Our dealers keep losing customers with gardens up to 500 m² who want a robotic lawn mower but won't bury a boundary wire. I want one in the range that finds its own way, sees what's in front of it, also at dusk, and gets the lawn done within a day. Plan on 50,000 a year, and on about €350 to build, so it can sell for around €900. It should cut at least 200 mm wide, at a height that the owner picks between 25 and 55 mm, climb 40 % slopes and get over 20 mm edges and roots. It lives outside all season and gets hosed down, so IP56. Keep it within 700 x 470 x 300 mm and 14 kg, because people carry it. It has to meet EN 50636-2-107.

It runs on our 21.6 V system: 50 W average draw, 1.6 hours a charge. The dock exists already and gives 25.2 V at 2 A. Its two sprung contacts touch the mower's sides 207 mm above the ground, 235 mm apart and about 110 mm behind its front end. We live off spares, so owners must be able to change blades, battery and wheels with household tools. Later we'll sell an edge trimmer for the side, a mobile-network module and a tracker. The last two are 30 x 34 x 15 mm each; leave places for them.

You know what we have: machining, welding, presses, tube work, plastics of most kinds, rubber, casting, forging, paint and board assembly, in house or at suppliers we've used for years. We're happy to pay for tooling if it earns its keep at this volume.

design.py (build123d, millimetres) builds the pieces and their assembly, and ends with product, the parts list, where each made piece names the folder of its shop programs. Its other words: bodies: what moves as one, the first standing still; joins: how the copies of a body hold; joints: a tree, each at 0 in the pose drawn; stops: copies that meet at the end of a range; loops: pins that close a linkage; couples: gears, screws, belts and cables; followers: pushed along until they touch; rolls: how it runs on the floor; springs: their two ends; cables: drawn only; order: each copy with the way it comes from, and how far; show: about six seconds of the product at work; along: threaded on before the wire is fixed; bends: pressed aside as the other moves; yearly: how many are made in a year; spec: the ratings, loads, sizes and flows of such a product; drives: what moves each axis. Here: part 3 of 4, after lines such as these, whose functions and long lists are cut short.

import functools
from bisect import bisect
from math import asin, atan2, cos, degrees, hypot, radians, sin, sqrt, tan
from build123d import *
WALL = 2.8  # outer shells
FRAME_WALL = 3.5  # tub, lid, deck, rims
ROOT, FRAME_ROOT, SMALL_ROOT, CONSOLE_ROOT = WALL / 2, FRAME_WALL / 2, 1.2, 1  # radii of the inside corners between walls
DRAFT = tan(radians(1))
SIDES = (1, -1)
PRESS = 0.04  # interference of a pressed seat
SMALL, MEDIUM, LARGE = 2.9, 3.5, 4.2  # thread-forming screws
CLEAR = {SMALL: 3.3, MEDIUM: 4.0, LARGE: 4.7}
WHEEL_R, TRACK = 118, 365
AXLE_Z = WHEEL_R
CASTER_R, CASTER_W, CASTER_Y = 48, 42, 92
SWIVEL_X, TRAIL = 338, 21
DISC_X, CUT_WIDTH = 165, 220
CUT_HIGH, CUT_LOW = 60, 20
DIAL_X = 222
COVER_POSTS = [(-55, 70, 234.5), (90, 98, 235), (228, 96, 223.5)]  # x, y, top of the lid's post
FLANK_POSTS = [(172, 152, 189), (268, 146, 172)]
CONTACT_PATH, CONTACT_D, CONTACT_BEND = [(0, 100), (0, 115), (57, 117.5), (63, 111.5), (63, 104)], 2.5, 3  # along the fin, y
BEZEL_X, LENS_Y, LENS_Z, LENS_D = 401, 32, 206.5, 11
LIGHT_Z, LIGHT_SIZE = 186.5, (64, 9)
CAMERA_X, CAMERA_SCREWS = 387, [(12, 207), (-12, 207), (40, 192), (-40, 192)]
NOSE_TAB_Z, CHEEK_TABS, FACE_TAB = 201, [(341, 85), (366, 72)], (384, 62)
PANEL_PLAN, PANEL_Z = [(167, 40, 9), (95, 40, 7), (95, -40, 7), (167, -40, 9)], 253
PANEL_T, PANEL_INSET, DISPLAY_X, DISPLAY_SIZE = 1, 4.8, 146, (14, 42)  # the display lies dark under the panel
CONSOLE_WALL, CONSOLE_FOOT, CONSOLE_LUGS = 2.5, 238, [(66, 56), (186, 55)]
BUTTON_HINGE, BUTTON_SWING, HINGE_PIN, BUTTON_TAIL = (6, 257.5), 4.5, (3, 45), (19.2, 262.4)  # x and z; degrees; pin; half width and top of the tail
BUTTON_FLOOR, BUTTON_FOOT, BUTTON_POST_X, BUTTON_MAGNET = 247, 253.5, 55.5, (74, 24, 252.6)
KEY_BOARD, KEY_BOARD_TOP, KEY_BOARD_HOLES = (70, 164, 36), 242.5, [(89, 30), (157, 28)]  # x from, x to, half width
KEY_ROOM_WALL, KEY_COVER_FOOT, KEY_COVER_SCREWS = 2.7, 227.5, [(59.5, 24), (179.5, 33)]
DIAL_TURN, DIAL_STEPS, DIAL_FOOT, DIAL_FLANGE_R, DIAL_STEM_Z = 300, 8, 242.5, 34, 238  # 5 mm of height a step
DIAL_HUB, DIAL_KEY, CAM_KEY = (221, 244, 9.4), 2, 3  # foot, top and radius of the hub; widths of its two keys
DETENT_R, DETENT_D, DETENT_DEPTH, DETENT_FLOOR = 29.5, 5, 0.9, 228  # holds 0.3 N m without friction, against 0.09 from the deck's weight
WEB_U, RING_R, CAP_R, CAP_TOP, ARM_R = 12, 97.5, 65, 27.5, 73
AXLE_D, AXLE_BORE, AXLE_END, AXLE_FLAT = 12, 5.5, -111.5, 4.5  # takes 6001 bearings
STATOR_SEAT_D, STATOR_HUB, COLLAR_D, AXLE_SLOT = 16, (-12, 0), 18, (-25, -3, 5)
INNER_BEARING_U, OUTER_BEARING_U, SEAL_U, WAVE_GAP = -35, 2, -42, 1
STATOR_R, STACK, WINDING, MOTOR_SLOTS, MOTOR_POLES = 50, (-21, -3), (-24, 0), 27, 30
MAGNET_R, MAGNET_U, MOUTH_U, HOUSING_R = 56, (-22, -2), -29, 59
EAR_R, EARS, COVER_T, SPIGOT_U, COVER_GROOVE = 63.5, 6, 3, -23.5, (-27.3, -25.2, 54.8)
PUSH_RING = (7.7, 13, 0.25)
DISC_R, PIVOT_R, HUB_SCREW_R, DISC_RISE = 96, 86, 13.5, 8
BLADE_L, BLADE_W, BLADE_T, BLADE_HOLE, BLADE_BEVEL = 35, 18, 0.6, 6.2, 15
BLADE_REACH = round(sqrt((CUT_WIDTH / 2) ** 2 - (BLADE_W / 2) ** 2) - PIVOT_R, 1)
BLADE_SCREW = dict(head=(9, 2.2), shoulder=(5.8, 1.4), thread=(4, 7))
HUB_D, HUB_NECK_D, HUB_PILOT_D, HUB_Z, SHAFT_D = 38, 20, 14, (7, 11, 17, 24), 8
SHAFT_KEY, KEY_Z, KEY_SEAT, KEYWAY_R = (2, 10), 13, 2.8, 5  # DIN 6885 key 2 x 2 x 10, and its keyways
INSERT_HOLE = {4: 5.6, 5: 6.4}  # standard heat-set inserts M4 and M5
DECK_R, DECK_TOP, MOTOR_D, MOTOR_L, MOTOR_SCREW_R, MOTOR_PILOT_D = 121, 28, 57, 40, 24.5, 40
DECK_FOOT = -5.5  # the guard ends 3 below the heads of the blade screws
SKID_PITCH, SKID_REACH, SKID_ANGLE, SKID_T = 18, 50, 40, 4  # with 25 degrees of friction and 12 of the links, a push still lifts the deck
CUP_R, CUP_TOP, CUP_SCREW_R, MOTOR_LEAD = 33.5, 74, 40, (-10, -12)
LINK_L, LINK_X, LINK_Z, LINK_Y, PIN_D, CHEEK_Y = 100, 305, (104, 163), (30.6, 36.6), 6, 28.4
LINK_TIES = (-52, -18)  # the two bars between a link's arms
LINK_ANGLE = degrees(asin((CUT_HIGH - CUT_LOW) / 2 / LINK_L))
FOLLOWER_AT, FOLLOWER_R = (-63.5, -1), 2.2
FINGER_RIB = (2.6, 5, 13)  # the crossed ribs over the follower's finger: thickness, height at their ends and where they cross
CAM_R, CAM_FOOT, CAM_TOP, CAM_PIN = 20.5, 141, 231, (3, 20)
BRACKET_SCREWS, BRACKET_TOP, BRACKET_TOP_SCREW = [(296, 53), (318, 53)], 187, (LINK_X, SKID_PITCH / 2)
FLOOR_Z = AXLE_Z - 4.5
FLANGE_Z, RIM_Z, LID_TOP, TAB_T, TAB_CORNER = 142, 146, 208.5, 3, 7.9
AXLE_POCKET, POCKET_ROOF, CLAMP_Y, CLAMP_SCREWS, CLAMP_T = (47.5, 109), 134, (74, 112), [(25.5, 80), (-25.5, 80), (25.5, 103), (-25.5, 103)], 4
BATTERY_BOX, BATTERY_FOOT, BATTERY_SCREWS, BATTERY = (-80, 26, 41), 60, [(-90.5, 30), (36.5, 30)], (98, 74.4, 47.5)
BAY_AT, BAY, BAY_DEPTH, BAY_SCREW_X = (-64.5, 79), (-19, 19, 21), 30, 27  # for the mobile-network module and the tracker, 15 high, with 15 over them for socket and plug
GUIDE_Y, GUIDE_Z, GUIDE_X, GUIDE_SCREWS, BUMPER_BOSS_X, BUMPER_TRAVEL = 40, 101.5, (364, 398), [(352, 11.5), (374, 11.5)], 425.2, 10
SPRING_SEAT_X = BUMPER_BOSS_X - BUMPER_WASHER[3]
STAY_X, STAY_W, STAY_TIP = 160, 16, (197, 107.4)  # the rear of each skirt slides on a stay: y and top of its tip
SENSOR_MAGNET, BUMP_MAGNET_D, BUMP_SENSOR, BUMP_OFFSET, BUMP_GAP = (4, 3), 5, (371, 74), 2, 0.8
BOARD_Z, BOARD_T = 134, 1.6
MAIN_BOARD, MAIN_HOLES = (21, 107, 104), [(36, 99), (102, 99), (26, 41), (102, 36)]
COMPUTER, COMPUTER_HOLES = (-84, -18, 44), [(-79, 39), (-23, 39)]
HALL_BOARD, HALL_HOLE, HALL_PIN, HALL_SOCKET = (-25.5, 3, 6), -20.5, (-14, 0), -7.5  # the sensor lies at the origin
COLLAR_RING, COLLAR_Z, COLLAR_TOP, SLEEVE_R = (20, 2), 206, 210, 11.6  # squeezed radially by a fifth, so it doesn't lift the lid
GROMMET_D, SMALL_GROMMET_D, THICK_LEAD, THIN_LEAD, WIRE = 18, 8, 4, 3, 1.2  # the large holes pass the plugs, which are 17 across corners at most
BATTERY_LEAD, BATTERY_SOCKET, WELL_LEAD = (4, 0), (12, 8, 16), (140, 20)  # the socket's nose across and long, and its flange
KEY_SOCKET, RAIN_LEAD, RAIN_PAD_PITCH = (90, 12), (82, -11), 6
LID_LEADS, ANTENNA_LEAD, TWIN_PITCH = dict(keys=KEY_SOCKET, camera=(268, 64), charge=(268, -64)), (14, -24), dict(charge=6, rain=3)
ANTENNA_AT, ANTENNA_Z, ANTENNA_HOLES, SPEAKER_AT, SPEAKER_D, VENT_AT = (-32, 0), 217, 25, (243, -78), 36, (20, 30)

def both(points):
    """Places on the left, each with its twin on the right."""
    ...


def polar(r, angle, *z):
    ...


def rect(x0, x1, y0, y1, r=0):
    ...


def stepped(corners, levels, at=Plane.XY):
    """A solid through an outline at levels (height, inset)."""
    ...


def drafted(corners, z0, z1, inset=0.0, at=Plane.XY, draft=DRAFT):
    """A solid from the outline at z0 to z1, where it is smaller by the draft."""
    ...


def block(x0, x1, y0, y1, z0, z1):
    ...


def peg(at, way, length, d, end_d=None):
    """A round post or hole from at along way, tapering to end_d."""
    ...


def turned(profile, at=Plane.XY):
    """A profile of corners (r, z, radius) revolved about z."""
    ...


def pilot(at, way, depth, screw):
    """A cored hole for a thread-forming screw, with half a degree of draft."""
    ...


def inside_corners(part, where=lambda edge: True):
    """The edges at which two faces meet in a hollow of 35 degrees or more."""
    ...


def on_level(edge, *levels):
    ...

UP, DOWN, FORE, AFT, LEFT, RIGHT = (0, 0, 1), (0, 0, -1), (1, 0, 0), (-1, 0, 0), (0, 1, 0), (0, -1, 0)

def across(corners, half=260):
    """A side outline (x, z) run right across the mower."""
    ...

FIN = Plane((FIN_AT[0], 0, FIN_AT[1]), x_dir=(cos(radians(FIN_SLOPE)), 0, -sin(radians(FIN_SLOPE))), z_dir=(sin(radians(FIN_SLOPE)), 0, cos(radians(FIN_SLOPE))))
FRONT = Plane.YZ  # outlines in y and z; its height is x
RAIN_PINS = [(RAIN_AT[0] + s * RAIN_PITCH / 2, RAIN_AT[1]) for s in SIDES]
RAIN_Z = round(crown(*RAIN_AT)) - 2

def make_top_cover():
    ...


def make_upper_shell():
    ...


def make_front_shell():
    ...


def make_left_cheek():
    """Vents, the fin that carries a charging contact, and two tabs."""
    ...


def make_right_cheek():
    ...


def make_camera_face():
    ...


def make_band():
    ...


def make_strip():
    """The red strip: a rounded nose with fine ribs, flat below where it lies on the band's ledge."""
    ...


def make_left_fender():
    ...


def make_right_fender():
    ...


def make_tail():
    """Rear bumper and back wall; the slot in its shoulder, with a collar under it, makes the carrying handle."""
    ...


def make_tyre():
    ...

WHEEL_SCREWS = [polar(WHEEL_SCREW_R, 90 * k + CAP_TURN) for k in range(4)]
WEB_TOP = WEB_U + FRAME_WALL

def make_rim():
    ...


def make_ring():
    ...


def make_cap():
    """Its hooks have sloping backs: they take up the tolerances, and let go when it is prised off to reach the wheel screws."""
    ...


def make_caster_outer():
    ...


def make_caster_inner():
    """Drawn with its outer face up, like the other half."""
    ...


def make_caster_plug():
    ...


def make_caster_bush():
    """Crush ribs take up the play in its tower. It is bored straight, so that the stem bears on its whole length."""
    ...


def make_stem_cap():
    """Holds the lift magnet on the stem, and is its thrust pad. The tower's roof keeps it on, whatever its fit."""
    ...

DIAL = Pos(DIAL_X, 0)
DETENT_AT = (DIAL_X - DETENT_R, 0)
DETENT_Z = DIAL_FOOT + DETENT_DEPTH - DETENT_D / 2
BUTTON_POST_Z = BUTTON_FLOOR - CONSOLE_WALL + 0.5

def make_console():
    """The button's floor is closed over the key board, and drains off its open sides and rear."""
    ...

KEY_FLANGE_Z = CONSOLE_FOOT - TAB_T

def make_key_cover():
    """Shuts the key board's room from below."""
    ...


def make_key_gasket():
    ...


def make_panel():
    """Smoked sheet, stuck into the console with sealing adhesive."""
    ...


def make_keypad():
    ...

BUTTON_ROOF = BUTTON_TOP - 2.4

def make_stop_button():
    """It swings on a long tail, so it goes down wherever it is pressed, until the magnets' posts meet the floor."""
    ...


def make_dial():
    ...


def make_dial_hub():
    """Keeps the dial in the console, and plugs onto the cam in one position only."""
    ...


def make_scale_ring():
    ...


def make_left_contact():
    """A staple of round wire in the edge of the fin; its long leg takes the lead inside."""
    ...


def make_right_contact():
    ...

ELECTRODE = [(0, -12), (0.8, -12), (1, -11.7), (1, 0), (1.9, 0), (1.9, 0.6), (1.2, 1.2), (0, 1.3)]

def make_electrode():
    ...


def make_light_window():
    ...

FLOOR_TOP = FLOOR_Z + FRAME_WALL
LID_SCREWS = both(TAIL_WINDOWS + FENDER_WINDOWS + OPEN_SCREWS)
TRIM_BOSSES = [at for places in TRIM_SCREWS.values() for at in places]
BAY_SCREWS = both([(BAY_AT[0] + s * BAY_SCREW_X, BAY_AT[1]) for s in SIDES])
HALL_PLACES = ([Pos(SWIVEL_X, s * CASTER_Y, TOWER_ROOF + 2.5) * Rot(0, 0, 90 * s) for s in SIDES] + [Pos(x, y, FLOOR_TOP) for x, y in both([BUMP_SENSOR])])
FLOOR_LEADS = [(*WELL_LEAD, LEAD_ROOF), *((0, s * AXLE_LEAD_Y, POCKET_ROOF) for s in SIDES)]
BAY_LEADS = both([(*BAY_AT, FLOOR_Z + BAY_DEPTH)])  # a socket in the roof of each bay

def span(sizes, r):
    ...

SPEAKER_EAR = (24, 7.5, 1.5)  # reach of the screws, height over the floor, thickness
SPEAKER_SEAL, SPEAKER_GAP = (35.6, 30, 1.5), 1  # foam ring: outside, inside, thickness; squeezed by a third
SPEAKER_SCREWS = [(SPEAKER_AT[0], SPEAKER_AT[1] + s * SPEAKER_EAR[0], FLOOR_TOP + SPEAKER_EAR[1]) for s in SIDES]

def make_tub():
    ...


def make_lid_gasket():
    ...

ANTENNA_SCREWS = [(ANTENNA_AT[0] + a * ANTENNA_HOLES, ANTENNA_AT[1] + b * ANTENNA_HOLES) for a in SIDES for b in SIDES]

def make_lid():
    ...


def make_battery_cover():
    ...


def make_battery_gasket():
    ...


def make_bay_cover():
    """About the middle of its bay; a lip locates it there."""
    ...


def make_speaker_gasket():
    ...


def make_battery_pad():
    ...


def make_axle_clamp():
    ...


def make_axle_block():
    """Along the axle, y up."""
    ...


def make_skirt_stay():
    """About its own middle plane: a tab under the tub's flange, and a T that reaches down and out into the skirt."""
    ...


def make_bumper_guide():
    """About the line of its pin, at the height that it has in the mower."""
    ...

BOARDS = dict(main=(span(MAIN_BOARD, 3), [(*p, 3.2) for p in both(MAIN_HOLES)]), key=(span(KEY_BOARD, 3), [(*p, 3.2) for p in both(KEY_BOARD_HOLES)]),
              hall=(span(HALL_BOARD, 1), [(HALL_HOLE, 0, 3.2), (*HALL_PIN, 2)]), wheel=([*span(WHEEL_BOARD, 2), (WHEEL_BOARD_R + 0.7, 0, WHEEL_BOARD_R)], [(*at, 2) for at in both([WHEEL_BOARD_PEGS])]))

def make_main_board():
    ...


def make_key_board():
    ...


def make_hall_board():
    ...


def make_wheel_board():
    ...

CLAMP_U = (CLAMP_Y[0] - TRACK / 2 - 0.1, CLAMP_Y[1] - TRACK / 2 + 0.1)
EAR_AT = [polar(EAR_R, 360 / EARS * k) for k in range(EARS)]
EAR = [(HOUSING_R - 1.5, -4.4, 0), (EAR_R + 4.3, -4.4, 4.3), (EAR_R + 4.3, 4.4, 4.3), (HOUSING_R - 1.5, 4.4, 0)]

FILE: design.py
BEARING_6001, BEARING_608 = (12, 28, 8, 17.1), (8, 22, 7, 12.5)  # bore, outside, width, outside of the inner ring
AXLE_TIP = OUTER_BEARING_U + BEARING_6001[2]
COVER_MOUTH = INNER_BEARING_U + BEARING_6001[2]
AXLE_SHOULDER = COVER_MOUTH + WAVE_GAP
SEAT_D, SHANK_D, NECK_D = AXLE_D - 0.01, AXLE_D - 0.03, STATOR_SEAT_D - 0.2  # g6 seats: the inner rings stand still and may slide, and a wave spring takes up the end play
HOUSING_SEAT_D = BEARING_6001[1] - 0.02  # N7, since the outer rings turn
SEAT_FROM, KEYWAY_FLOOR = INNER_BEARING_U - 0.5, AXLE_D / 2 + 0.2
# radius and place, from the inner end: shank, bearing seat, neck, stator seat, collar, bearing seat
AXLE_PROFILE = [(SHANK_D / 2 - 0.8, AXLE_END), (SHANK_D / 2, AXLE_END + 0.8), (SHANK_D / 2, SEAT_FROM - 0.5), (SEAT_D / 2, SEAT_FROM), (SEAT_D / 2, AXLE_SHOULDER),
                (NECK_D / 2 - 0.3, AXLE_SHOULDER), (NECK_D / 2, AXLE_SHOULDER + 0.3), (NECK_D / 2, STATOR_HUB[0] - 1), *(((STATOR_SEAT_D + PRESS) / 2, u) for u in STATOR_HUB),
                (COLLAR_D / 2, STATOR_HUB[1]), (COLLAR_D / 2, OUTER_BEARING_U - 0.6), (COLLAR_D / 2 - 0.6, OUTER_BEARING_U), (SEAT_D / 2, OUTER_BEARING_U), (SEAT_D / 2, AXLE_TIP - 0.6), (SEAT_D / 2 - 0.6, AXLE_TIP)]


def make_axle():
    bore = AXLE_BORE / 2
    with BuildPart() as axle:
        add(turned([*AXLE_PROFILE, (bore + 0.3, AXLE_TIP), (bore, AXLE_TIP - 0.5), (bore, AXLE_END + 0.5), (bore + 0.3, AXLE_END)]))
        add(block(-10, 10, -10, -AXLE_FLAT, *CLAMP_U), mode=Mode.SUBTRACT)
        with BuildSketch(Plane.XZ):  # the way out for the lead, and the stator's keyway
            with Locations((0, (AXLE_SLOT[0] + AXLE_SLOT[1]) / 2)):
                SlotOverall(AXLE_SLOT[1] - AXLE_SLOT[0], AXLE_SLOT[2], rotation=90)
        extrude(amount=12, mode=Mode.SUBTRACT)
        add(block(-AXLE_SLOT[2] / 2, AXLE_SLOT[2] / 2, -10, -KEYWAY_FLOOR, AXLE_SHOULDER - 1, AXLE_SLOT[0] + AXLE_SLOT[2]), mode=Mode.SUBTRACT)
    return axle.part


WHEEL_TAP = (7.9, 10)  # M5: thread and drill depths


def housing_casting(stock):
    """The rotor housing; with stock, as it is cast."""
    bore, mouth, seat = MAGNET_R - stock, MOUTH_U - stock, HOUSING_SEAT_D / 2 - stock
    lead, draw = 0.5 * (not stock), 0.025 * bool(stock)
    with BuildPart() as housing:
        add(turned([(0, WEB_TOP), (17.4, WEB_TOP), (18, WEB_TOP - 0.6), (18.05, WEB_U), (31, WEB_U, 1), (36, 6, 1.5), (HOUSING_R - 0.2, 6, 3), (HOUSING_R + 0.5, mouth), (bore + lead + 0.3 * bool(stock), mouth),
                    (bore + 0.3 * bool(stock) - draw * 0.5, mouth + 0.5), (bore + 0.3 * bool(stock) - draw * 27, MAGNET_U[1] - stock), (MAGNET_R - 1.6, MAGNET_U[1] - stock), (MAGNET_R - 2, 3, 1.5), (34.5, 3, 1.5), (29.5, WEB_U - 3, 1),
                    (17.8, WEB_U - 3, 1), (17.3, OUTER_BEARING_U), (seat + lead, OUTER_BEARING_U), (seat - draw, OUTER_BEARING_U + 0.5), (seat - draw * 14, AXLE_TIP - stock), (12.2, AXLE_TIP - stock), (12, WEB_U), (0, WEB_U)]))
        with PolarLocations(0, EARS):
            add(drafted(EAR, mouth, MOUTH_U + 7, draft=2 * DRAFT))
        add([peg((x, y, WEB_U - 1), DOWN, 11.5, 9.4, 8.4) for x, y in WHEEL_SCREWS])
        if stock:
            add([peg((x, y, WEB_U), DOWN, 8.5, 3.6, 2.8) for x, y in WHEEL_SCREWS], mode=Mode.SUBTRACT)
    return housing.part


def make_motor_housing():
    with BuildPart() as housing:
        add(housing_casting(0))
        add([peg((x, y, MOUTH_U), UP, 8, 4) for x, y in EAR_AT], mode=Mode.SUBTRACT)
        add([hole for x, y in WHEEL_SCREWS for hole in (peg((x, y, WEB_U), DOWN, WHEEL_TAP[0], 5), peg((x, y, WEB_U), DOWN, WHEEL_TAP[1], 4.2))], mode=Mode.SUBTRACT)
    return housing.part


SEAL = (12, 22, 5)
SPIGOT_R = MAGNET_R - 0.04


def cover_casting(stock):
    """The motor's cover; with stock, as it is cast."""
    back, seat, seal = MOUTH_U - COVER_T, HOUSING_SEAT_D / 2 - stock, SEAL[1] / 2 - stock
    lead, draw, (g0, g1, groove) = 0.5 * (not stock), 0.3 * bool(stock), COVER_GROOVE
    spigot = [(SPIGOT_R + stock + 0.3, MOUTH_U + stock), (SPIGOT_R + stock, SPIGOT_U)] if stock else [(SPIGOT_R, MOUTH_U), (SPIGOT_R, g0), (groove, g0), (groove, g1), (SPIGOT_R, g1), (SPIGOT_R, SPIGOT_U - 0.5), (SPIGOT_R - 0.5, SPIGOT_U)]
    with BuildPart() as cover:
        add(turned([(seal + lead + draw, SEAL_U), (14.5, SEAL_U, 1), (15, SEAL_U + 4), (17.6, SEAL_U + 4.5, 1), (18, back, 1), (HOUSING_R + 0.3, back), (HOUSING_R + 0.5, MOUTH_U + stock), *spigot, (53, SPIGOT_U), (52.6, MOUTH_U, 1),
                    (17.8, MOUTH_U, 1), (17.5, COVER_MOUTH), (seat + lead + draw, COVER_MOUTH), (seat + draw * 0.9, COVER_MOUTH - 0.5), (seat - draw / 2, INNER_BEARING_U + stock), (12.2, INNER_BEARING_U + stock), (12.1, INNER_BEARING_U - 0.6),
                    (9.6, INNER_BEARING_U - 0.6), (9.6, SEAL_U + SEAL[2] - stock), (seal - draw / 2, SEAL_U + SEAL[2] - stock), (seal + draw * 0.9, SEAL_U + 0.5)]))
        with PolarLocations(0, EARS):
            add(drafted(EAR, MOUTH_U + stock, back, draft=3 * DRAFT))
            add(drafted([(16, -1.2), (54, -1.2), (54, 1.2), (16, 1.2)], back + 0.5, back - 2.5, draft=4 * DRAFT))
    return cover.part


def make_motor_cover():
    with BuildPart() as cover:
        add(cover_casting(0))
        add([peg((x, y, MOUTH_U), DOWN, COVER_T, 4.5) for x, y in EAR_AT], mode=Mode.SUBTRACT)
    return cover.part


# ================================================================ deck and lift
DECK = Pos(DISC_X, 0, CUT_HIGH)
LINK_END_X = LINK_X - LINK_L * cos(radians(LINK_ANGLE))
LINK_RISE = (CUT_HIGH - CUT_LOW) / 2
EYE_R, PIN_SEAT = 6.5, PIN_D - 0.16  # the pins are tight in the cheeks, and the links turn on them
CUP_SCREWS = [polar(CUP_SCREW_R, 90 * k) for k in range(4)]
MOTOR_SCREWS = [polar(MOTOR_SCREW_R, 45 + 90 * k) for k in range(4)]
HUB_SCREWS = [polar(HUB_SCREW_R, 60 + 120 * k) for k in range(3)]
BLADE_ANGLES = (0, 120, 240)
DISC_FACE = BLADE_SCREW["shoulder"][1] - 0.1


def skids():
    """Three ramps between the casters' sweep: a root or stone that passes under the bumper lifts the deck by them."""
    toe, tip = DECK_R + 0.5, DECK_R + SKID_REACH
    high = DECK_FOOT + (tip - toe) * tan(radians(SKID_ANGLE))
    side = across([(DECK_R - 8, DECK_FOOT), (toe, DECK_FOOT), (tip, high), (tip - 0.3, high + 3.5, 2), (DECK_R - 20, 19), (DECK_R - 8, 17)], 40)
    within = turned([(0, DECK_FOOT - 1), (DECK_R - 1.5, DECK_FOOT - 1), (DECK_R - 3.8, 17.5, 7), (0, 26)])
    return [(side & drafted(rect(90, tip + 5, y - SKID_T / 2, y + SKID_T / 2), DECK_FOOT, high + 5, draft=0.8 * DRAFT)) - within for y in (-SKID_PITCH, 0, SKID_PITCH)]


def make_deck():
    under = DECK_TOP - FRAME_WALL
    with BuildPart() as deck:
        add(turned([(MOTOR_PILOT_D / 2 + 0.1, DECK_TOP), (52, DECK_TOP, 20), (DECK_R - 2, 19, 9), (DECK_R, DECK_FOOT), (DECK_R - FRAME_WALL, DECK_FOOT), (DECK_R - 5.2, 15.8, 5.5), (51.8, under, 16.5), (MOTOR_PILOT_D / 2 + 0.1, under)]))
        with PolarLocations(0, 8, start_angle=22.5):
            add(across([(52, DECK_TOP - 1.5), (60, DECK_TOP + 1), (72, DECK_TOP + 1), (DECK_R - 10, 19)], 2) & drafted(rect(45, DECK_R, -1.1, 1.1), 18, DECK_TOP + 2))
        add(skids())
        add([peg((x, y, under), UP, FRAME_WALL, CLEAR[MEDIUM]) for x, y in CUP_SCREWS] + [peg((x, y, under), UP, FRAME_WALL, 4.5) for x, y in MOTOR_SCREWS], mode=Mode.SUBTRACT)
    return deck.part


def cheek_plate(side_outline, z0, z1):
    """An upright plate that carries link pins, thinner from z0 to z1."""
    thin = abs(z1 - z0) * DRAFT * 0.52
    return across(side_outline, 50) & stepped([(CHEEK_Y - 1.15 - thin, z0), (CHEEK_Y + 1.15 + thin, z0), (CHEEK_Y + 1.15, z1), (CHEEK_Y - 1.15, z1)], [(-50, 0), (400, 0)], FRONT)


CUP_PINS = [(LINK_END_X - DISC_X, z + LINK_RISE - CUT_HIGH) for z in LINK_Z]


def make_motor_cup():
    x, top = CUP_PINS[1][0], CUP_PINS[1][1] + EYE_R + 0.5
    cheek = cheek_plate([(8, DECK_TOP + 1), (x + EYE_R + 2.5, DECK_TOP + 1), (x + EYE_R + 0.5, top, 7), (x - EYE_R + 1.5, top, 7), (10, CUP_TOP - 6)], DECK_TOP + 1, top)
    with BuildPart() as cup:
        add(drafted(rect(-46, x + EYE_R + 4, -46, 46, 22), DECK_TOP, DECK_TOP + TAB_T))
        add([turned([(0, DECK_TOP), (CUP_R, DECK_TOP), (CUP_R - 0.9, CUP_TOP, 5), (0, CUP_TOP)]), cheek, cheek.mirror(Plane.XZ)])
        fillet(inside_corners(cup.part, lambda edge: on_level(edge, DECK_TOP + TAB_T) and edge.length > 10), ROOT)
        add([peg((px, py, DECK_TOP + 1), UP, 12.5, 2 * MEDIUM + 0.4, 2 * MEDIUM) for px, py in CUP_SCREWS])
        add(turned([(0, DECK_TOP), (CUP_R - WALL, DECK_TOP), (CUP_R - 0.85 - WALL, CUP_TOP - FRAME_WALL, 2), (0, CUP_TOP - FRAME_WALL)]), mode=Mode.SUBTRACT)
        add([pilot((px, py, DECK_TOP), UP, 11, MEDIUM) for px, py in CUP_SCREWS] + [peg((*MOTOR_LEAD, CUP_TOP), DOWN, FRAME_WALL, GROMMET_D)], mode=Mode.SUBTRACT)
        add([peg((px, -40, z), LEFT, 80, PIN_SEAT) for px, z in CUP_PINS], mode=Mode.SUBTRACT)
    return cup.part


def make_link_bracket():
    """A channel that is screwed to the tub at its foot and at its head, so a push on the deck doesn't twist its base."""
    low, high, foot = LINK_Z[0] - EYE_R - 0.5, BRACKET_TOP, FLOOR_Z - TAB_T
    inner, outer, taper = CHEEK_Y - 1.15, CHEEK_Y + 1.15, 0.53 * DRAFT
    between = lambda *levels: stepped([*levels, *((-y, z) for y, z in levels[::-1])], [(270, 0), (340, 0)], FRONT)
    side = across([(LINK_X - 8.5, low, 7), (LINK_X + 10.5, low, 7), (LINK_X + 11.8, FLOOR_Z), (LINK_X + 10.6, high), (LINK_X - 7.5, high), (LINK_X - 11.5, FLOOR_Z)], 50)
    room = across([(280, low - 1), (330, low - 1), (330, foot), (LINK_X + 8.2, foot), (LINK_X + 7.4, high - TAB_T), (280, high - TAB_T)], 50)
    thick = outer + (high - FLOOR_Z) * taper
    with BuildPart() as bracket:
        add(drafted([(289, 60, 5), (289, 46, 5), (LINK_X + 8, 46, 2), (LINK_X + 8, -46, 2), (289, -46, 5), (289, -60, 5), (325, -60, 5), (325, 60, 5)], FLOOR_Z, foot))
        add(side & between((thick - (FLOOR_Z - low) * taper, low), (thick, FLOOR_Z), (outer, high)))
        add(room & between((inner, low - 1), (inner - (high - low) * taper, high)), mode=Mode.SUBTRACT)
        fillet(inside_corners(bracket.part, lambda edge: edge.length > 10), ROOT)
        add([peg((x, y, z), DOWN, TAB_T, CLEAR[LARGE]) for z, places in ((FLOOR_Z, BRACKET_SCREWS), (high, [BRACKET_TOP_SCREW])) for x, y in both(places)], mode=Mode.SUBTRACT)
        add([peg((LINK_X, -40, z), LEFT, 80, PIN_SEAT) for z in LINK_Z], mode=Mode.SUBTRACT)
    return bracket.part


def link():
    """An H about its pivot on the bracket, its arms toward -x."""
    y0, y1 = LINK_Y
    middle = (y0 + y1) / 2
    arm = stepped(rect(-LINK_L, 0, middle - 1.9, middle + 1.9), [(-5.5, 0.1), (0, 0), (5.5, 0.1)])
    eyes = [peg((x, y0, 0), LEFT, y1 - y0, 2 * EYE_R) & stepped(rect(x - 9, x + 9, y0, y1), [(-7, 0.08), (0, 0), (7, 0.08)]) for x in (0, -LINK_L)]
    with BuildPart() as frame:
        add([arm, *eyes, *(part.mirror(Plane.XZ) for part in (arm, *eyes))])
        add([stepped(rect(*LINK_TIES, -middle, middle), [(-1.4, 0.03), (0, 0), (1.4, 0.03)]), *(stepped(rect(x - 1.3, x + 1.3, -middle, middle), [(-4.5, 0.1), (0, 0), (4.5, 0.1)]) for x in LINK_TIES)])
        add([peg((x, -40, 0), LEFT, 80, PIN_D + 0.1) for x in (0, -LINK_L)], mode=Mode.SUBTRACT)
    return frame.part


def make_lower_link():
    return link()


def make_upper_link():
    """With the finger that rests on the cam. The floating deck drops back onto it, so two crossed ribs carry it to the arms."""
    (x, z), (thick, low, high), (root, tie), middle = FOLLOWER_AT, FINGER_RIB, LINK_TIES, sum(LINK_Y) / 2
    spine = across([(x - 1.4, 0), (x - 1.2, low), (root - 3, high), (root + 5, high), (tie, low / 2), (tie, 0)], 2)
    bridge = stepped([(-middle, 0), (-middle, low), (-8, high), (8, high), (middle, low), (middle, 0)], [(root - 2, 0), (root + 2, 0)], FRONT)
    with BuildPart() as frame:
        add(link())
        add(stepped([(root, 7, 0), (x - 3, 3.2, 2.6), (x - 3, -3.2, 2.6), (root, -7, 0)], [(z - 0.3, 0.03), (0, 0), (1.3, 0.03)]))
        add(spine & drafted(rect(x - 3, tie + 2, -thick / 2, thick / 2), 0, high + 1))
        add(bridge & drafted(rect(root - thick / 2, root + thick / 2, -LINK_Y[1], LINK_Y[1]), 0, high + 1))
        fillet(inside_corners(frame.part, lambda edge: abs(edge.center().Y) < CHEEK_Y and edge.length > low), thick / 2)
        add(Solid.make_sphere(FOLLOWER_R, Plane((x, 0, z))))
    return frame.part


PIN_Y = LINK_Y[1] + 0.3  # under the head
PIN_GROOVE = (PIN_Y - CHEEK_Y + 1.9, 0.75, 5)  # from the head, wide, across: for a DIN 6799 clip 5
PIN_L, PIN_HEAD = PIN_GROOVE[0] + 2.5, (9.5, 1.8)


def make_link_pin():
    r, (at, wide, neck) = PIN_D / 2 - 0.05, PIN_GROOVE
    with BuildPart() as pin:
        add(turned([(0, PIN_HEAD[1]), (PIN_HEAD[0] / 2, PIN_HEAD[1], 0.5), (PIN_HEAD[0] / 2, 0), (r, 0), (r, -at), (neck / 2, -at), (neck / 2, -at - wide), (r, -at - wide), (r, -PIN_L + 0.5), (r - 0.5, -PIN_L), (0, -PIN_L)]))
    return pin.part


def cam_height(turn):
    """The ramp under the follower once the dial is turned so many degrees."""
    high, low = (LINK_Z[1] - FOLLOWER_AT[0] * sin(radians(a)) + FOLLOWER_AT[1] * cos(radians(a)) for a in (LINK_ANGLE, -LINK_ANGLE))
    slope = (high - low) / (radians(DIAL_TURN) * CAM_R)
    return high - (high - low) * turn / DIAL_TURN - FOLLOWER_R * sqrt(1 + slope ** 2)


CAM_PIN_Z = COLLAR_TOP + CAM_PIN[0] / 2
CAM_PIN_SEAT = CAM_PIN[0] - 0.03  # no tighter, or the filled nylon cracks


def make_cam():
    """It hangs on the tub's collar by its cross pin."""
    def section(turn, lean=0):
        top, base = cam_height(turn), CAM_FOOT + 1.5
        half = 2.1 - (top - base) * DRAFT
        return Wire.make_polygon([Vector(polar(CAM_R + a, turn, z)) + Vector(polar(lean * (z - base), turn + 90, 0)) for a, z in ((-2.1, base), (2.1, base), (half, top), (-half, top))])
    with BuildPart() as cam:
        add(turned([(5.1, CAM_FOOT), (CAM_R + 3, CAM_FOOT), (CAM_R + 2.9, CAM_FOOT + 3), (7.75, CAM_FOOT + 3), (6.95, CAM_TOP - 1.2), (6, CAM_TOP), (4.45, CAM_TOP), (4.35, DIAL_HUB[0])]))
        add(Solid.make_loft([section(-15 + 15 * k, DRAFT * (k == 0)) for k in range(23)]))
        fillet(inside_corners(cam.part, lambda edge: edge.length > 10 and (edge @ 0.5).X ** 2 + (edge @ 0.5).Y ** 2 < CAM_R ** 2), ROOT)
        add(stepped(rect(-CAM_KEY / 2, CAM_KEY / 2, 3, 9), [(DIAL_HUB[0], 0.05), (CAM_TOP - 2, -0.03), (CAM_TOP + 0.2, -1.3)]), mode=Mode.SUBTRACT)  # on one side only, with a lead-in
        add(peg((-10, 0, CAM_PIN_Z), FORE, 20, CAM_PIN_SEAT), mode=Mode.SUBTRACT)
    return cam.part


def make_disc():
    top = DISC_FACE + TAB_T
    with BuildPart() as disc:
        add(turned([(HUB_PILOT_D / 2 + 0.05, DISC_RISE), (26, DISC_RISE, 8), (58, DISC_FACE, 20), (DISC_R, DISC_FACE), (DISC_R - 0.2, top + 3), (DISC_R - 2.4, top + 3), (DISC_R - 2.6, top), (58.3, top, 17),
                    (26.3, HUB_Z[1], 11), (HUB_PILOT_D / 2 + 0.05, HUB_Z[1])]))
        add([peg(polar(PIVOT_R, a, top - 1), UP, 8, 12, 11.6) for a in BLADE_ANGLES])
        with PolarLocations(0, 3):
            add(drafted(rect(48, PIVOT_R - 4, -1, 1), top - 0.2, top + 3.5) - turned([(0, 0), (58, 0), (58, top - 1), (26, HUB_Z[1] - 1), (0, HUB_Z[1] - 1)]))
        add([peg(polar(PIVOT_R, a, DISC_FACE), UP, 8, INSERT_HOLE[4] + 0.04, INSERT_HOLE[4] - 0.12) for a in BLADE_ANGLES] + [peg((x, y, DISC_RISE), UP, TAB_T, 4.5) for x, y in HUB_SCREWS], mode=Mode.SUBTRACT)
    return disc.part


def make_disc_hub():
    z0, z1, z2, z3 = HUB_Z
    with BuildPart() as hub:
        add(turned([(SHAFT_D / 2, z0), (HUB_PILOT_D / 2 - 0.5, z0), (HUB_PILOT_D / 2, z0 + 0.5), (HUB_PILOT_D / 2, z1), (HUB_D / 2, z1), (HUB_D / 2, z2), (HUB_NECK_D / 2, z2), (HUB_NECK_D / 2, z3 - 0.5), (HUB_NECK_D / 2 - 0.5, z3), (SHAFT_D / 2, z3)]))
        add([peg((x, y, z1), UP, z2 - z1, 4) for x, y in HUB_SCREWS] + [block(0, KEYWAY_R, -SHAFT_KEY[0] / 2, SHAFT_KEY[0] / 2, z0, z3)], mode=Mode.SUBTRACT)
    return hub.part


BLADE_TAIL = BLADE_REACH - BLADE_L
BLADE_OUTLINE = [(BLADE_REACH, BLADE_W / 2, 0.5), (BLADE_TAIL + 6, BLADE_W / 2, 1), (BLADE_TAIL, 4.5, 1), (BLADE_TAIL, -4.5, 1), (BLADE_TAIL + 6, -BLADE_W / 2, 1), (BLADE_REACH, -BLADE_W / 2, 0.5)]


def make_blade():
    """About its hole; both long edges cut."""
    half, run = BLADE_W / 2, 1 / tan(radians(BLADE_BEVEL))
    with BuildPart() as blade:
        add(stepped(BLADE_OUTLINE, [(0, 0), (BLADE_T, 0)]))
        add(stepped([(half, 0), (half - 2 * run, 2), (2 * run - half, 2), (-half, 0)], [(-20, 0), (30, 0)], FRONT), mode=Mode.INTERSECT)
        add(peg((0, 0, 0), UP, BLADE_T, BLADE_HOLE), mode=Mode.SUBTRACT)
    return blade.part


BLADE_SCREW_SOCKET, BLADE_SCREW_RELIEF = (3, 1.6), (3.1, 0.8)


def make_blade_screw():
    (head, high), (shoulder, step), (d, length) = BLADE_SCREW.values()
    neck, relief = BLADE_SCREW_RELIEF
    with BuildPart() as screw:
        add(turned([(0, high), (head / 2 - 1, high), (head / 2, high - 1), (head / 2, 0), (shoulder / 2, 0), (shoulder / 2, -step), (neck / 2, -step), (neck / 2, -step - relief),
                    (d / 2, -step - relief), (d / 2, -step - length + 0.4), (d / 2 - 0.4, -step - length), (0, -step - length)]))
        with BuildSketch(Plane.XY.offset(high)):
            RegularPolygon(BLADE_SCREW_SOCKET[0] / 2, 6, major_radius=False)
        extrude(amount=-BLADE_SCREW_SOCKET[1], mode=Mode.SUBTRACT)
    return screw.part


# ================================================================ springs: outside, wire, coils, free and fitted length
SPRINGS = dict(bumper=(9, 0.8, 9, 34, SPRING_SEAT_X - GUIDE_X[1]), button=(12, 0.8, 5, 32, round(BUTTON_ROOF - BUTTON_FLOOR, 1)), detent=(4.8, 0.7, 10, 14.2, round(DETENT_Z - DETENT_FLOOR - 1.9, 1)))


def spring(outer, wire, coils, free, fitted):
    with BuildPart() as coil:
        add(turned(rect(outer / 2 - wire, outer / 2, 0, fitted)))
    return coil.part


def make_bumper_spring():
    return spring(*SPRINGS["bumper"])


def make_button_spring():
    return spring(*SPRINGS["button"])


def make_detent_spring():
    return spring(*SPRINGS["detent"])


# ================================================================ bought parts
def simple(*solids, less=()):
    with BuildPart() as part:
        add(list(solids))
        if less:
            add(list(less), mode=Mode.SUBTRACT)
    return part.part


def cross_recess(d, top):
    return [block(-a, a, -b, b, top - 0.4 * d, top + 1) for a, b in ((0.5 * d, 0.1 * d), (0.1 * d, 0.5 * d))]


def tapping_screw(d, length):
    return simple(turned([(0, -length), (0.1 * d, -length), (d / 2, 0.8 * d - length), (d / 2, 0), (0.95 * d, 0), (0.95 * d, 0.48 * d), (0.62 * d, 0.83 * d), (0, 0.83 * d)]), less=cross_recess(d, 0.83 * d))


def machine_screw(d, length, head, high, side):
    return simple(turned([(0, -length), (0.38 * d, -length), (d / 2, 0.12 * d - length), (d / 2, 0), (head / 2, 0), (head / 2, side), (0.3 * head, high), (0, high)]), less=cross_recess(d, high))


def tube(bore, outside, z0, z1):
    return simple(turned(rect(bore / 2, outside / 2, z0, z1)))


def heat_set_insert(d, length):
    """Drawn to the root of its knurl, which is 0.7 larger and melts into the boss."""
    return tube(d, INSERT_HOLE[d], -length, 0)


def raceway(r, width):
    """The groove in which the balls locate the inner ring; they are drawn as a bead of the outer ring."""
    return [(r, width / 2 - 1.4), (r - 0.8, width / 2 - 0.9), (r - 0.8, width / 2 + 0.9), (r, width / 2 + 1.4)]


def inner_ring(bore, outside, width, ring):
    return simple(turned([(bore / 2, 0, 0.4), (ring / 2, 0), *raceway(ring / 2, width), (ring / 2, width), (bore / 2, width, 0.4)]))


def outer_ring(bore, outside, width, ring):
    return simple(turned([(ring / 2 + 0.1, 0.3), (outside / 2 - 2.2, 0.3), (outside / 2 - 2.2, 0), (outside / 2, 0, 0.4), (outside / 2, width, 0.4), (outside / 2 - 2.2, width), (outside / 2 - 2.2, width - 0.3), (ring / 2 + 0.1, width - 0.3),
                          *raceway(ring / 2 + 0.1, width)[::-1]]))

def o_ring(bore, cord):
    return simple(Solid.make_torus((bore + cord) / 2, cord / 2))


def lip_seal(bore, outside, width):
    return simple(turned([(bore / 2, 0), (outside / 2 + 0.04, 0), (outside / 2 + 0.04, width), (outside / 2 - 1.2, width), (outside / 2 - 1.2, 1.2), (bore / 2 + 1.4, 1.2), (bore / 2 + 1.4, width - 1.5), (bore / 2, width - 1.5)]))


def dowel(d, length):
    return simple(turned([(0, -length / 2), (0.4 * d, -length / 2), (d / 2, 0.5 - length / 2), (d / 2, length / 2 - 0.5), (0.4 * d, length / 2), (0, length / 2)]))


def shaft_key():
    wide, length = SHAFT_KEY
    with BuildPart() as key:
        with BuildSketch(FRONT.offset(KEY_SEAT)), Locations((0, KEY_Z + length / 2)):
            SlotOverall(length, wide - 0.02, rotation=90)  # h9
        extrude(amount=wide)
    return key.part


def make_e_clip():
    return simple(tube(5, 11, 0, 0.7), less=[block(0, 6, -2.05, 2.05, -1, 1)])


def grommet(hole, cable, pitch=0):
    """Drawn as it sits, closed round its lead; with a pitch, round two."""
    r = hole / 2 + 0.05
    return simple(turned([(0, -1.6), (r + 0.3, -1.6), (r + 0.8, 0), (r, 0), (r, FRAME_WALL), (r + 2, FRAME_WALL), (r + 2, FRAME_WALL + 1.5), (r - 0.8, FRAME_WALL + 2.5), (0, FRAME_WALL + 2.5)]),
                  less=[peg((0, y, -2), UP, 9, cable) for y in {pitch / 2, -pitch / 2}])


def make_battery_socket():
    """Snaps into the floor from below; the pack is pushed onto its nose. The bays' sockets have the same form."""
    r, nose, flange, bore = BATTERY_SOCKET[0] / 2, BATTERY_SOCKET[1], BATTERY_SOCKET[2] / 2, THICK_LEAD / 2
    return simple(turned([(bore, -nose), (r - 1, -nose), (r, 1.5 - nose), (r, -1.2), (flange, -1.2), (flange, 0), (r, 0), (r, FRAME_WALL), (r + 0.4, FRAME_WALL), (r - 0.6, FRAME_WALL + 3),
                          (r - 1.2, FRAME_WALL + 3), (r - 1.2, 0), (bore + 1, 0), (bore + 1, FRAME_WALL + 3), (bore, FRAME_WALL + 3)]))


def make_push_ring():
    """Six sprung teeth bite on the stem."""
    bore, outside, thick = PUSH_RING
    return simple(tube(bore, outside, 0, thick), less=[Rot(0, 0, 60 * k) * block(0, outside / 2 - 1, -0.6, 0.6, -1, 1) for k in range(6)])


def make_vent():
    r = SMALL_GROMMET_D / 2
    return simple(turned([(3, -2), (r - 0.4, -2), (r + 0.3, 0), (r, 0), (r, FRAME_WALL), (7, FRAME_WALL), (7, FRAME_WALL + 4, 1.5), (0, FRAME_WALL + 4), (0, FRAME_WALL + 2), (3, FRAME_WALL + 2)]))


def make_guide_pin():
    """ISO 7379 shoulder screw 6 x 60 with M5 thread, head up."""
    length = SPRING_SEAT_X - GUIDE_X[0]
    return simple(turned([(0, 4.5), (5, 4.5), (5, 0), (2.99, 0), (2.99, -length), (2.5, -length), (2.5, -length - 9.5), (0, -length - 9.5)]), less=[stepped([polar(1.73, 60 * k) for k in range(6)], [(2, 0), (5, 0)])])


def make_stator():
    """27 wound teeth on a pressed carrier, whose key stands in the axle's slot; a clip on the carrier holds the lead."""
    z0, z1 = STATOR_HUB
    with BuildPart() as stator:
        add(turned([(STATOR_SEAT_D / 2, z0), (33, z0), (33, WINDING[0]), (35, WINDING[0]), (35, WINDING[1]), (33, WINDING[1]), (33, z0 + 3), (12, z0 + 3), (12, z1), (STATOR_SEAT_D / 2, z1, 0.5)]))
        with PolarLocations(0, MOTOR_SLOTS):
            add(block(34, 47, -3.4, 3.4, *WINDING) + block(46, STATOR_R - 0.3, -4.9, 4.9, *STACK))
        add(block(-2.45, 2.45, -9, -KEYWAY_FLOOR - 0.1, z0, AXLE_SLOT[1] - 3))
        add([block(s * THICK_LEAD / 2, s * (THICK_LEAD / 2 + 1.2), -18, -14, z0, z0 - 7) for s in SIDES])
        add([peg((x, y, WINDING[0]), DOWN, BOARD_T, d - 0.1) for x, y, d in stator_pegs()])
    return stator.part


WHEEL_BOARD_AT = Pos(0, 0, WINDING[0] - BOARD_T) * Rot(0, 0, -93.3)  # its parts are on the stator's side, inside and outside the winding


def stator_pegs():
    return [(*tuple((WHEEL_BOARD_AT * Pos(x, y)).position)[:2], d) for x, y, d in BOARDS["wheel"][1]]


def make_magnet_ring():
    with BuildPart() as ring:
        add(turned(rect(STATOR_R + 3, MAGNET_R - 0.03, *MAGNET_U, 0.4)))
        with PolarLocations(0, MOTOR_POLES):
            add(block(STATOR_R + 0.5, STATOR_R + 3.3, -4.7, 4.7, *MAGNET_U))
    return ring.part


def make_blade_motor():
    return simple(turned([(SHAFT_D / 2 + 0.03, DECK_TOP - 2), (MOTOR_PILOT_D / 2, DECK_TOP - 2), (MOTOR_PILOT_D / 2, DECK_TOP), (MOTOR_D / 2, DECK_TOP), (MOTOR_D / 2, DECK_TOP + MOTOR_L, 2), (0, DECK_TOP + MOTOR_L),
                          (0, DECK_TOP + MOTOR_L - 3), (SHAFT_D / 2 + 0.03, DECK_TOP + MOTOR_L - 3), (SHAFT_D / 2 + 0.03, DECK_TOP + 31), (13.3, DECK_TOP + 31), (13.3, DECK_TOP + 7), (SHAFT_D / 2 + 0.03, DECK_TOP + 7)]),
                  less=[peg((x, y, DECK_TOP), UP, 9, 4) for x, y in MOTOR_SCREWS])


SHAFT_TIP, SHAFT_TAP = HUB_Z[0] + 0.5, 11


def make_blade_rotor():
    """A key drives the hub, and a screw in the shaft's end draws it against the collar."""
    return simple(peg((0, 0, SHAFT_TIP), UP, DECK_TOP + MOTOR_L - 4 - SHAFT_TIP, SHAFT_D - 0.02), peg((0, 0, HUB_Z[3]), UP, 1.5, 12), peg((0, 0, DECK_TOP + 7.1), UP, 23.8, 26),
                  less=[shaft_key(), peg((0, 0, SHAFT_TIP), UP, SHAFT_TAP, 4)])


BATTERY_X = (BATTERY_BOX[0] + BATTERY_BOX[1]) / 2


def make_battery():
    return simple(stepped(rect(-BATTERY[0] / 2, BATTERY[0] / 2, -BATTERY[1] / 2, BATTERY[1] / 2, 9), [(0, 2), (2, 0), (BATTERY[2] - 2, 0), (BATTERY[2], 2)]),
                  less=[peg((BATTERY_LEAD[0] - BATTERY_X, BATTERY_LEAD[1], BATTERY[2]), DOWN, deep, d) for deep, d in ((BATTERY_SOCKET[1], BATTERY_SOCKET[0] + 0.4), (1.4, BATTERY_SOCKET[2] + 1.5))])


def make_computer():
    """RTK receiver, radios and vision processor on one carrier, under a finned heat spreader."""
    x0, x1, half = COMPUTER
    return simple(stepped(span(COMPUTER, 3), [(0, 0), (BOARD_T, 0)]), block(x0 + 4, x1 - 14, -32, 32, BOARD_T, 9), *(block(x0 + 4, x1 - 14, y - 0.8, y + 0.8, 9, 26) for y in range(-30, 31, 6)),
                  *(block(x1 - 11, x1 - 2, y - 4.5, y + 4.5, BOARD_T, 8) for y in (-26, -10, 22)), less=[peg((x, y, 0), UP, BOARD_T, 3.3) for x, y in both(COMPUTER_HOLES)])


def make_antenna():
    return simple(stepped(rect(-31, 31, -31, 31, 5), [(0, 0), (BOARD_T, 0)]), block(-19, 19, -19, 19, BOARD_T, 8), block(-13, 13, -13, 13, 8, 13), block(19, 28, -27 + 13, -21 + 13, BOARD_T, 6),
                  less=[peg((x - ANTENNA_AT[0], y - ANTENNA_AT[1], 0), UP, BOARD_T, 3.3) for x, y in ANTENNA_SCREWS])


def make_speaker():
    reach, depth, thick = SPEAKER_EAR[0], SPEAKER_EAR[1] - SPEAKER_GAP, SPEAKER_EAR[2]
    return simple(turned([(0, -2), (13, -0.5), (15, -0.5), (15, 0), (SPEAKER_D / 2, 0), (SPEAKER_D / 2, -4), (11, -9), (11, -15), (0, -15)]),
                  stepped(span((-reach - 4, reach + 4, 4), 3.5), [(-depth - thick, 0), (-depth, 0)]), less=[peg((s * reach, 0, -depth), DOWN, thick, CLEAR[SMALL]) for s in SIDES])


def make_camera():
    """Stereo module with its fill light; the lenses are screwed into it."""
    back = CAMERA_X - BOARD_T
    return simple(stepped(rect(-47, 47, 179, 218, 4), [(back, 0), (CAMERA_X, 0)], FRONT), block(back - 9, back, -33, 33, 197, 215),
                  *(block(CAMERA_X, CAMERA_X + 5, s * LENS_Y - 7, s * LENS_Y + 7, LENS_Z - 7, LENS_Z + 7) for s in SIDES), block(CAMERA_X, BEZEL_X - 5, -29, 29, LIGHT_Z - 3, LIGHT_Z + 3),
                  less=[peg((back, y, z), FORE, BOARD_T, 3.3) for y, z in CAMERA_SCREWS] + [block(back - 10, back, y - 3.5, y + 3.5, z - 3.5, z + 3.5) for y, z in CAMERA_SCREWS[:2]])


def make_lens():
    return simple(turned([(0, 0), (LENS_D / 2, 0), (LENS_D / 2, 7), (LENS_D / 2 - 1.2, 7), (LENS_D / 2 - 1.4, 6.6), (2.2, 7.5), (0, 7.8)]))


# ================================================================ places
def seat(at, way):
    """Where a screw bears, with its head toward way."""
    return Plane(at, z_dir=way).location


def on_axle(x, y, z):
    """The frame of a wheel: z outward, y up."""
    side = 1 if y > 0 else -1
    return Plane((x, y, z), x_dir=(-side, 0, 0), z_dir=(0, side, 0)).location


WHEELS = [on_axle(0, s * TRACK / 2, AXLE_Z) for s in SIDES]
SWIVELS = [Pos(SWIVEL_X, s * CASTER_Y) for s in SIDES]
CASTERS = [on_axle(SWIVEL_X + TRAIL, s * CASTER_Y, CASTER_R) for s in SIDES]
LINKS = [Pos(LINK_X, 0, z) * Rot(0, LINK_ANGLE, 0) for z in LINK_Z]
LINK_PINS = [Plane((x, s * PIN_Y, z + rise), x_dir=way, z_dir=(0, s, 0)).location for x, rise, way in ((LINK_X, 0, FORE), (LINK_END_X, LINK_RISE, AFT)) for z in LINK_Z for s in SIDES]
BLADES = [DECK * Rot(0, 0, a) * Pos(PIVOT_R, 0) for a in BLADE_ANGLES]
GUIDES = [Pos(0, s * GUIDE_Y) for s in SIDES]
LID_ROOF, BOARD_TOP, KEY_BOARD_Z, CLAMP_Z = LID_TOP - FRAME_WALL, BOARD_Z + BOARD_T, KEY_BOARD_TOP - BOARD_T, AXLE_Z - AXLE_FLAT - CLAMP_T
FLIP = Rot(180, 0, 0)
GROMMETS = ([Pos(*at) for at in FLOOR_LEADS] + [Pos(*LID_LEADS[name], LID_TOP) * FLIP for name in ("keys", "camera")]
            + [DECK * Pos(*MOTOR_LEAD, CUP_TOP - FRAME_WALL), Pos(*KEY_SOCKET, KEY_COVER_FOOT + FRAME_WALL) * FLIP])
SPEAKER = Pos(*SPEAKER_AT, FLOOR_TOP + SPEAKER_GAP) * Rot(0, 0, 90) * FLIP
RAIN_PADS = [(RAIN_LEAD[0], RAIN_LEAD[1] + s * RAIN_PAD_PITCH / 2) for s in SIDES]
CRIMP_L, CRIMP_GRIP = 11, 5.5
RAIN_CRIMPS = [(x, y, RAIN_Z + ELECTRODE[0][1] + CRIMP_GRIP) for x, y in RAIN_PINS]
CHARGE_CRIMPS = [FIN.from_local_coords((CONTACT_PATH[0][0], s * (CONTACT_PATH[0][1] + CRIMP_GRIP), 0)) for s in SIDES]
WASHER, BONDED_SEAL, SPACER, WAVE_SPRING = (4.3, 12, 0, 1), (MEDIUM, 7.2, 0, 1), (8.2, 12, 0, 10), (12.2, 15.6, 0, WAVE_GAP)

if __name__ == "__main__":
    small, medium, medium_long, large, large_long = (tapping_screw(*size) for size in ((SMALL, 9.5), (MEDIUM, 13), (MEDIUM, 16), (LARGE, 13), (LARGE, 16)))
    m4_short, m4, m4_long, m5 = *(machine_screw(4, length, 8, 3.1, 1.8) for length in (8, 10, 16)), machine_screw(5, 10, 9.5, 2.75, 0.6)
    big_grommet, skirt_stay, axle_block = grommet(GROMMET_D, THICK_LEAD), make_skirt_stay(), make_axle_block()
    magnet, push_ring, hall_board, link_pin, e_clip = tube(0, SENSOR_MAGNET[0], 0, SENSOR_MAGNET[1]), make_push_ring(), make_hall_board(), make_link_pin(), make_e_clip()
    tyre, rim, ring, cap, axle, stator, wheel_board, magnet_ring = make_tyre(), make_rim(), make_ring(), make_cap(), make_axle(), make_stator(), make_wheel_board(), make_magnet_ring()
    housing, motor_cover, axle_clamp, guide, guide_pin, bumper_spring = make_motor_housing(), make_motor_cover(), make_axle_clamp(), make_bumper_guide(), make_guide_pin(), make_bumper_spring()
    caster_outer, caster_inner, caster_plug, caster_bush, stem_cap = make_caster_outer(), make_caster_inner(), make_caster_plug(), make_caster_bush(), make_stem_cap()
    blade, blade_screw, electrode, lens, battery_pad, bay_cover = make_blade(), make_blade_screw(), make_electrode(), make_lens(), make_battery_pad(), make_bay_cover()
    assembly = Compound(children=[
        Location() * make_tub(),  # Tub-1
        Location() * make_lid(),  # Lid-1
        Location() * make_lid_gasket(),  # Lid gasket-1
        DIAL * Pos(0, 0, COLLAR_Z + COLLAR_RING[1] / 2) * o_ring(*COLLAR_RING),  # Collar O-ring-1
        *[seat((x, y, FLANGE_Z), DOWN) * large_long for x, y in LID_SCREWS],  # Lid screw
        *[seat((x, y, FLANGE_Z - TAB_T), DOWN) * large for x, y in TRIM_BOSSES],  # Trim screw
        *[at * big_grommet for at in GROMMETS],  # Grommet
        Pos(*ANTENNA_LEAD, LID_TOP) * FLIP * grommet(SMALL_GROMMET_D, THIN_LEAD),  # Antenna grommet-1
        Pos(*LID_LEADS["charge"], LID_TOP) * FLIP * grommet(GROMMET_D, THIN_LEAD, TWIN_PITCH["charge"]),  # Charge grommet-1
        Pos(*RAIN_LEAD, KEY_COVER_FOOT + FRAME_WALL) * FLIP * grommet(SMALL_GROMMET_D, WIRE, TWIN_PITCH["rain"]),  # Rain grommet-1
        Pos(*BATTERY_LEAD, FLOOR_Z) * make_battery_socket(),  # Battery socket-1
        *[Pos(*at) * make_battery_socket() for at in BAY_LEADS],  # Bay socket
        *[Pos(STAY_X, 0) * Rot(0, 0, turn) * skirt_stay for turn in (0, 180)],  # Skirt stay
        Pos(*VENT_AT, LID_ROOF) * make_vent(),  # Vent-1
        Pos(0, 0, BOARD_Z) * make_main_board(),  # Main board-1
        Pos(0, 0, BOARD_Z) * make_computer(),  # Computer-1
        *[Pos(x, y, BOARD_TOP) * small for x, y in both(MAIN_HOLES + COMPUTER_HOLES)],  # Board screw
        *[at * hall_board for at in HALL_PLACES],  # Hall board
        *[at * Pos(HALL_HOLE, 0, BOARD_T) * small for at in HALL_PLACES],  # Hall screw
        Pos(*ANTENNA_AT, ANTENNA_Z) * make_antenna(),  # Antenna-1
        *[Pos(x, y, ANTENNA_Z + BOARD_T) * small for x, y in ANTENNA_SCREWS],  # Antenna screw
        SPEAKER * make_speaker(),  # Speaker-1
        SPEAKER * make_speaker_gasket(),  # Speaker gasket-1
        *[Pos(x, y, z + SPEAKER_EAR[2]) * small for x, y, z in SPEAKER_SCREWS],  # Speaker screw
        Pos(BATTERY_X, 0, FLOOR_Z - BATTERY[2]) * make_battery(),  # Battery-1
        *[Pos(BATTERY_X + s * 28, 0, BATTERY_FOOT + FRAME_WALL) * battery_pad for s in SIDES],  # Battery pad
        Location() * make_battery_gasket(),  # Battery gasket-1
        Location() * make_battery_cover(),  # Battery cover-1
        *[seat((x, y, FLOOR_Z - 4), DOWN) * large for x, y in both(BATTERY_SCREWS)],  # Battery screw
        *[Pos(x, y) * bay_cover for x, y in both([BAY_AT])],  # Bay cover
        *[seat((x, y, FLOOR_Z - TAB_T), DOWN) * medium for x, y in BAY_SCREWS],  # Bay screw
        Location() * make_top_cover(),  # Top cover-1
        Location() * make_upper_shell(),  # Upper shell-1
        *[seat((x, y, z - TAB_T), DOWN) * tube(*BONDED_SEAL) for x, y, z in both(COVER_POSTS)],  # Cover seal
        *[seat((x, y, z - TAB_T - BONDED_SEAL[3]), DOWN) * medium_long for x, y, z in both(COVER_POSTS)],  # Cover screw
        Location() * make_front_shell(),  # Front shell-1
        *[seat((x, y, z - TAB_T), DOWN) * medium for x, y, z in both(FLANK_POSTS)],  # Flank screw
        *[Pos(x, y, RAIN_Z) * electrode for x, y in RAIN_PINS],  # Rain electrode
        *[seat(at, DOWN) * tube(2, 3.4, 0, CRIMP_L) for at in RAIN_CRIMPS],  # Rain splice
        Location() * make_left_cheek(),  # Left cheek-1
        Location() * make_right_cheek(),  # Right cheek-1
        Location() * make_left_contact(),  # Left charging contact-1
        Location() * make_right_contact(),  # Right charging contact-1
        *[seat(at, (0, -s, 0)) * tube(CONTACT_D, 4.2, 0, CRIMP_L) for at, s in zip(CHARGE_CRIMPS, SIDES)],  # Charge splice
        Location() * make_camera_face(),  # Camera face-1
        *[seat((x, y, NOSE_TAB_Z - TAB_T), DOWN) * medium for x, y in both([*CHEEK_TABS, FACE_TAB])],  # Nose screw
        Location() * make_light_window(),  # Light window-1
        Location() * make_camera(),  # Camera-1
        *[seat((CAMERA_X + 5, s * LENS_Y, LENS_Z), FORE) * lens for s in SIDES],  # Camera lens
        *[seat((CAMERA_X - BOARD_T, y, z), AFT) * small for y, z in CAMERA_SCREWS],  # Camera screw
        Location() * make_band(),  # Band-1
        Location() * make_strip(),  # Strip-1
        Location() * make_left_fender(),  # Left fender-1
        Location() * make_right_fender(),  # Right fender-1
        Location() * make_tail(),  # Tail-1
        Location() * make_console(),  # Console-1
        *[seat((x, y, CONSOLE_FOOT), DOWN) * medium for x, y in both(CONSOLE_LUGS)],  # Console screw
        Pos(0, 0, PANEL_Z - PANEL_T) * make_panel(),  # Panel-1
        Location() * make_keypad(),  # Keypad-1
        Pos(0, 0, KEY_BOARD_Z) * make_key_board(),  # Key board-1
        *[seat((x, y, KEY_BOARD_Z), DOWN) * small for x, y in both(KEY_BOARD_HOLES)],  # Key screw
        Location() * make_key_cover(),  # Key cover-1
        Location() * make_key_gasket(),  # Key gasket-1
        *[seat((x, y, KEY_FLANGE_Z), DOWN) * small for x, y in both(KEY_COVER_SCREWS)],  # Key cover screw
        Location() * make_stop_button(),  # Stop button-1
        seat((BUTTON_HINGE[0], 0, BUTTON_HINGE[1]), LEFT) * dowel(*HINGE_PIN),  # Hinge pin-1
        *[Pos(*at) * magnet for at in both([BUTTON_MAGNET])],  # Button magnet
        Pos(BUTTON_POST_X, 0, BUTTON_FLOOR) * make_button_spring(),  # Button spring-1
        Pos(BUTTON_POST_X, 0, BUTTON_POST_Z - WASHER[3]) * tube(*WASHER),  # Button washer-1
        seat((BUTTON_POST_X, 0, BUTTON_POST_Z - WASHER[3]), DOWN) * medium,  # Button screw-1
        DIAL * make_dial(),  # Dial-1
        DIAL * make_scale_ring(),  # Scale ring-1
        Pos(*DETENT_AT, DETENT_Z) * simple(Solid.make_sphere(DETENT_D / 2)),  # Detent ball-1
        Pos(*DETENT_AT, DETENT_FLOOR) * make_detent_spring(),  # Detent spring-1
        DIAL * make_cam(),  # Cam-1
        seat((DIAL_X, 0, CAM_PIN_Z), FORE) * dowel(*CAM_PIN),  # Cam pin-1
        DIAL * make_dial_hub(),  # Dial hub-1
        seat((DIAL_X, 0, DIAL_STEM_Z - TAB_T), DOWN) * medium,  # Dial screw-1
        Location() * make_link_bracket(),  # Link bracket-1
        *[seat((x, y, FLOOR_Z - TAB_T), DOWN) * large_long for x, y in both(BRACKET_SCREWS)],  # Bracket screw
        *[seat((x, y, BRACKET_TOP - TAB_T), DOWN) * large for x, y in both([BRACKET_TOP_SCREW])],  # Bracket top screw
        LINKS[0] * make_lower_link(),  # Lower link-1
        LINKS[1] * make_upper_link(),  # Upper link-1
        *[at * link_pin for at in LINK_PINS],  # Link pin
        *[at * Pos(0, 0, -PIN_GROOVE[0] - PIN_GROOVE[1] + 0.02) * e_clip for at in LINK_PINS],  # Link clip
        DECK * make_deck(),  # Deck-1
        DECK * make_motor_cup(),  # Motor cup-1
        *[DECK * seat((x, y, DECK_TOP - FRAME_WALL), DOWN) * medium for x, y in CUP_SCREWS],  # Cup screw
        DECK * make_blade_motor(),  # Blade motor-1
        DECK * make_blade_rotor(),  # Blade rotor-1
        *[DECK * seat((x, y, DECK_TOP - FRAME_WALL), DOWN) * m4 for x, y in MOTOR_SCREWS],  # Blade motor screw
        DECK * make_disc_hub(),  # Disc hub-1
        DECK * simple(shaft_key()),  # Shaft key-1
        DECK * seat((0, 0, HUB_Z[0]), DOWN) * tube(*WASHER),  # Hub washer-1
        DECK * seat((0, 0, HUB_Z[0] - WASHER[3]), DOWN) * m4,  # Hub screw-1
        DECK * make_disc(),  # Disc-1
        *[DECK * seat((x, y, DISC_RISE), DOWN) * m4_short for x, y in HUB_SCREWS],  # Disc screw
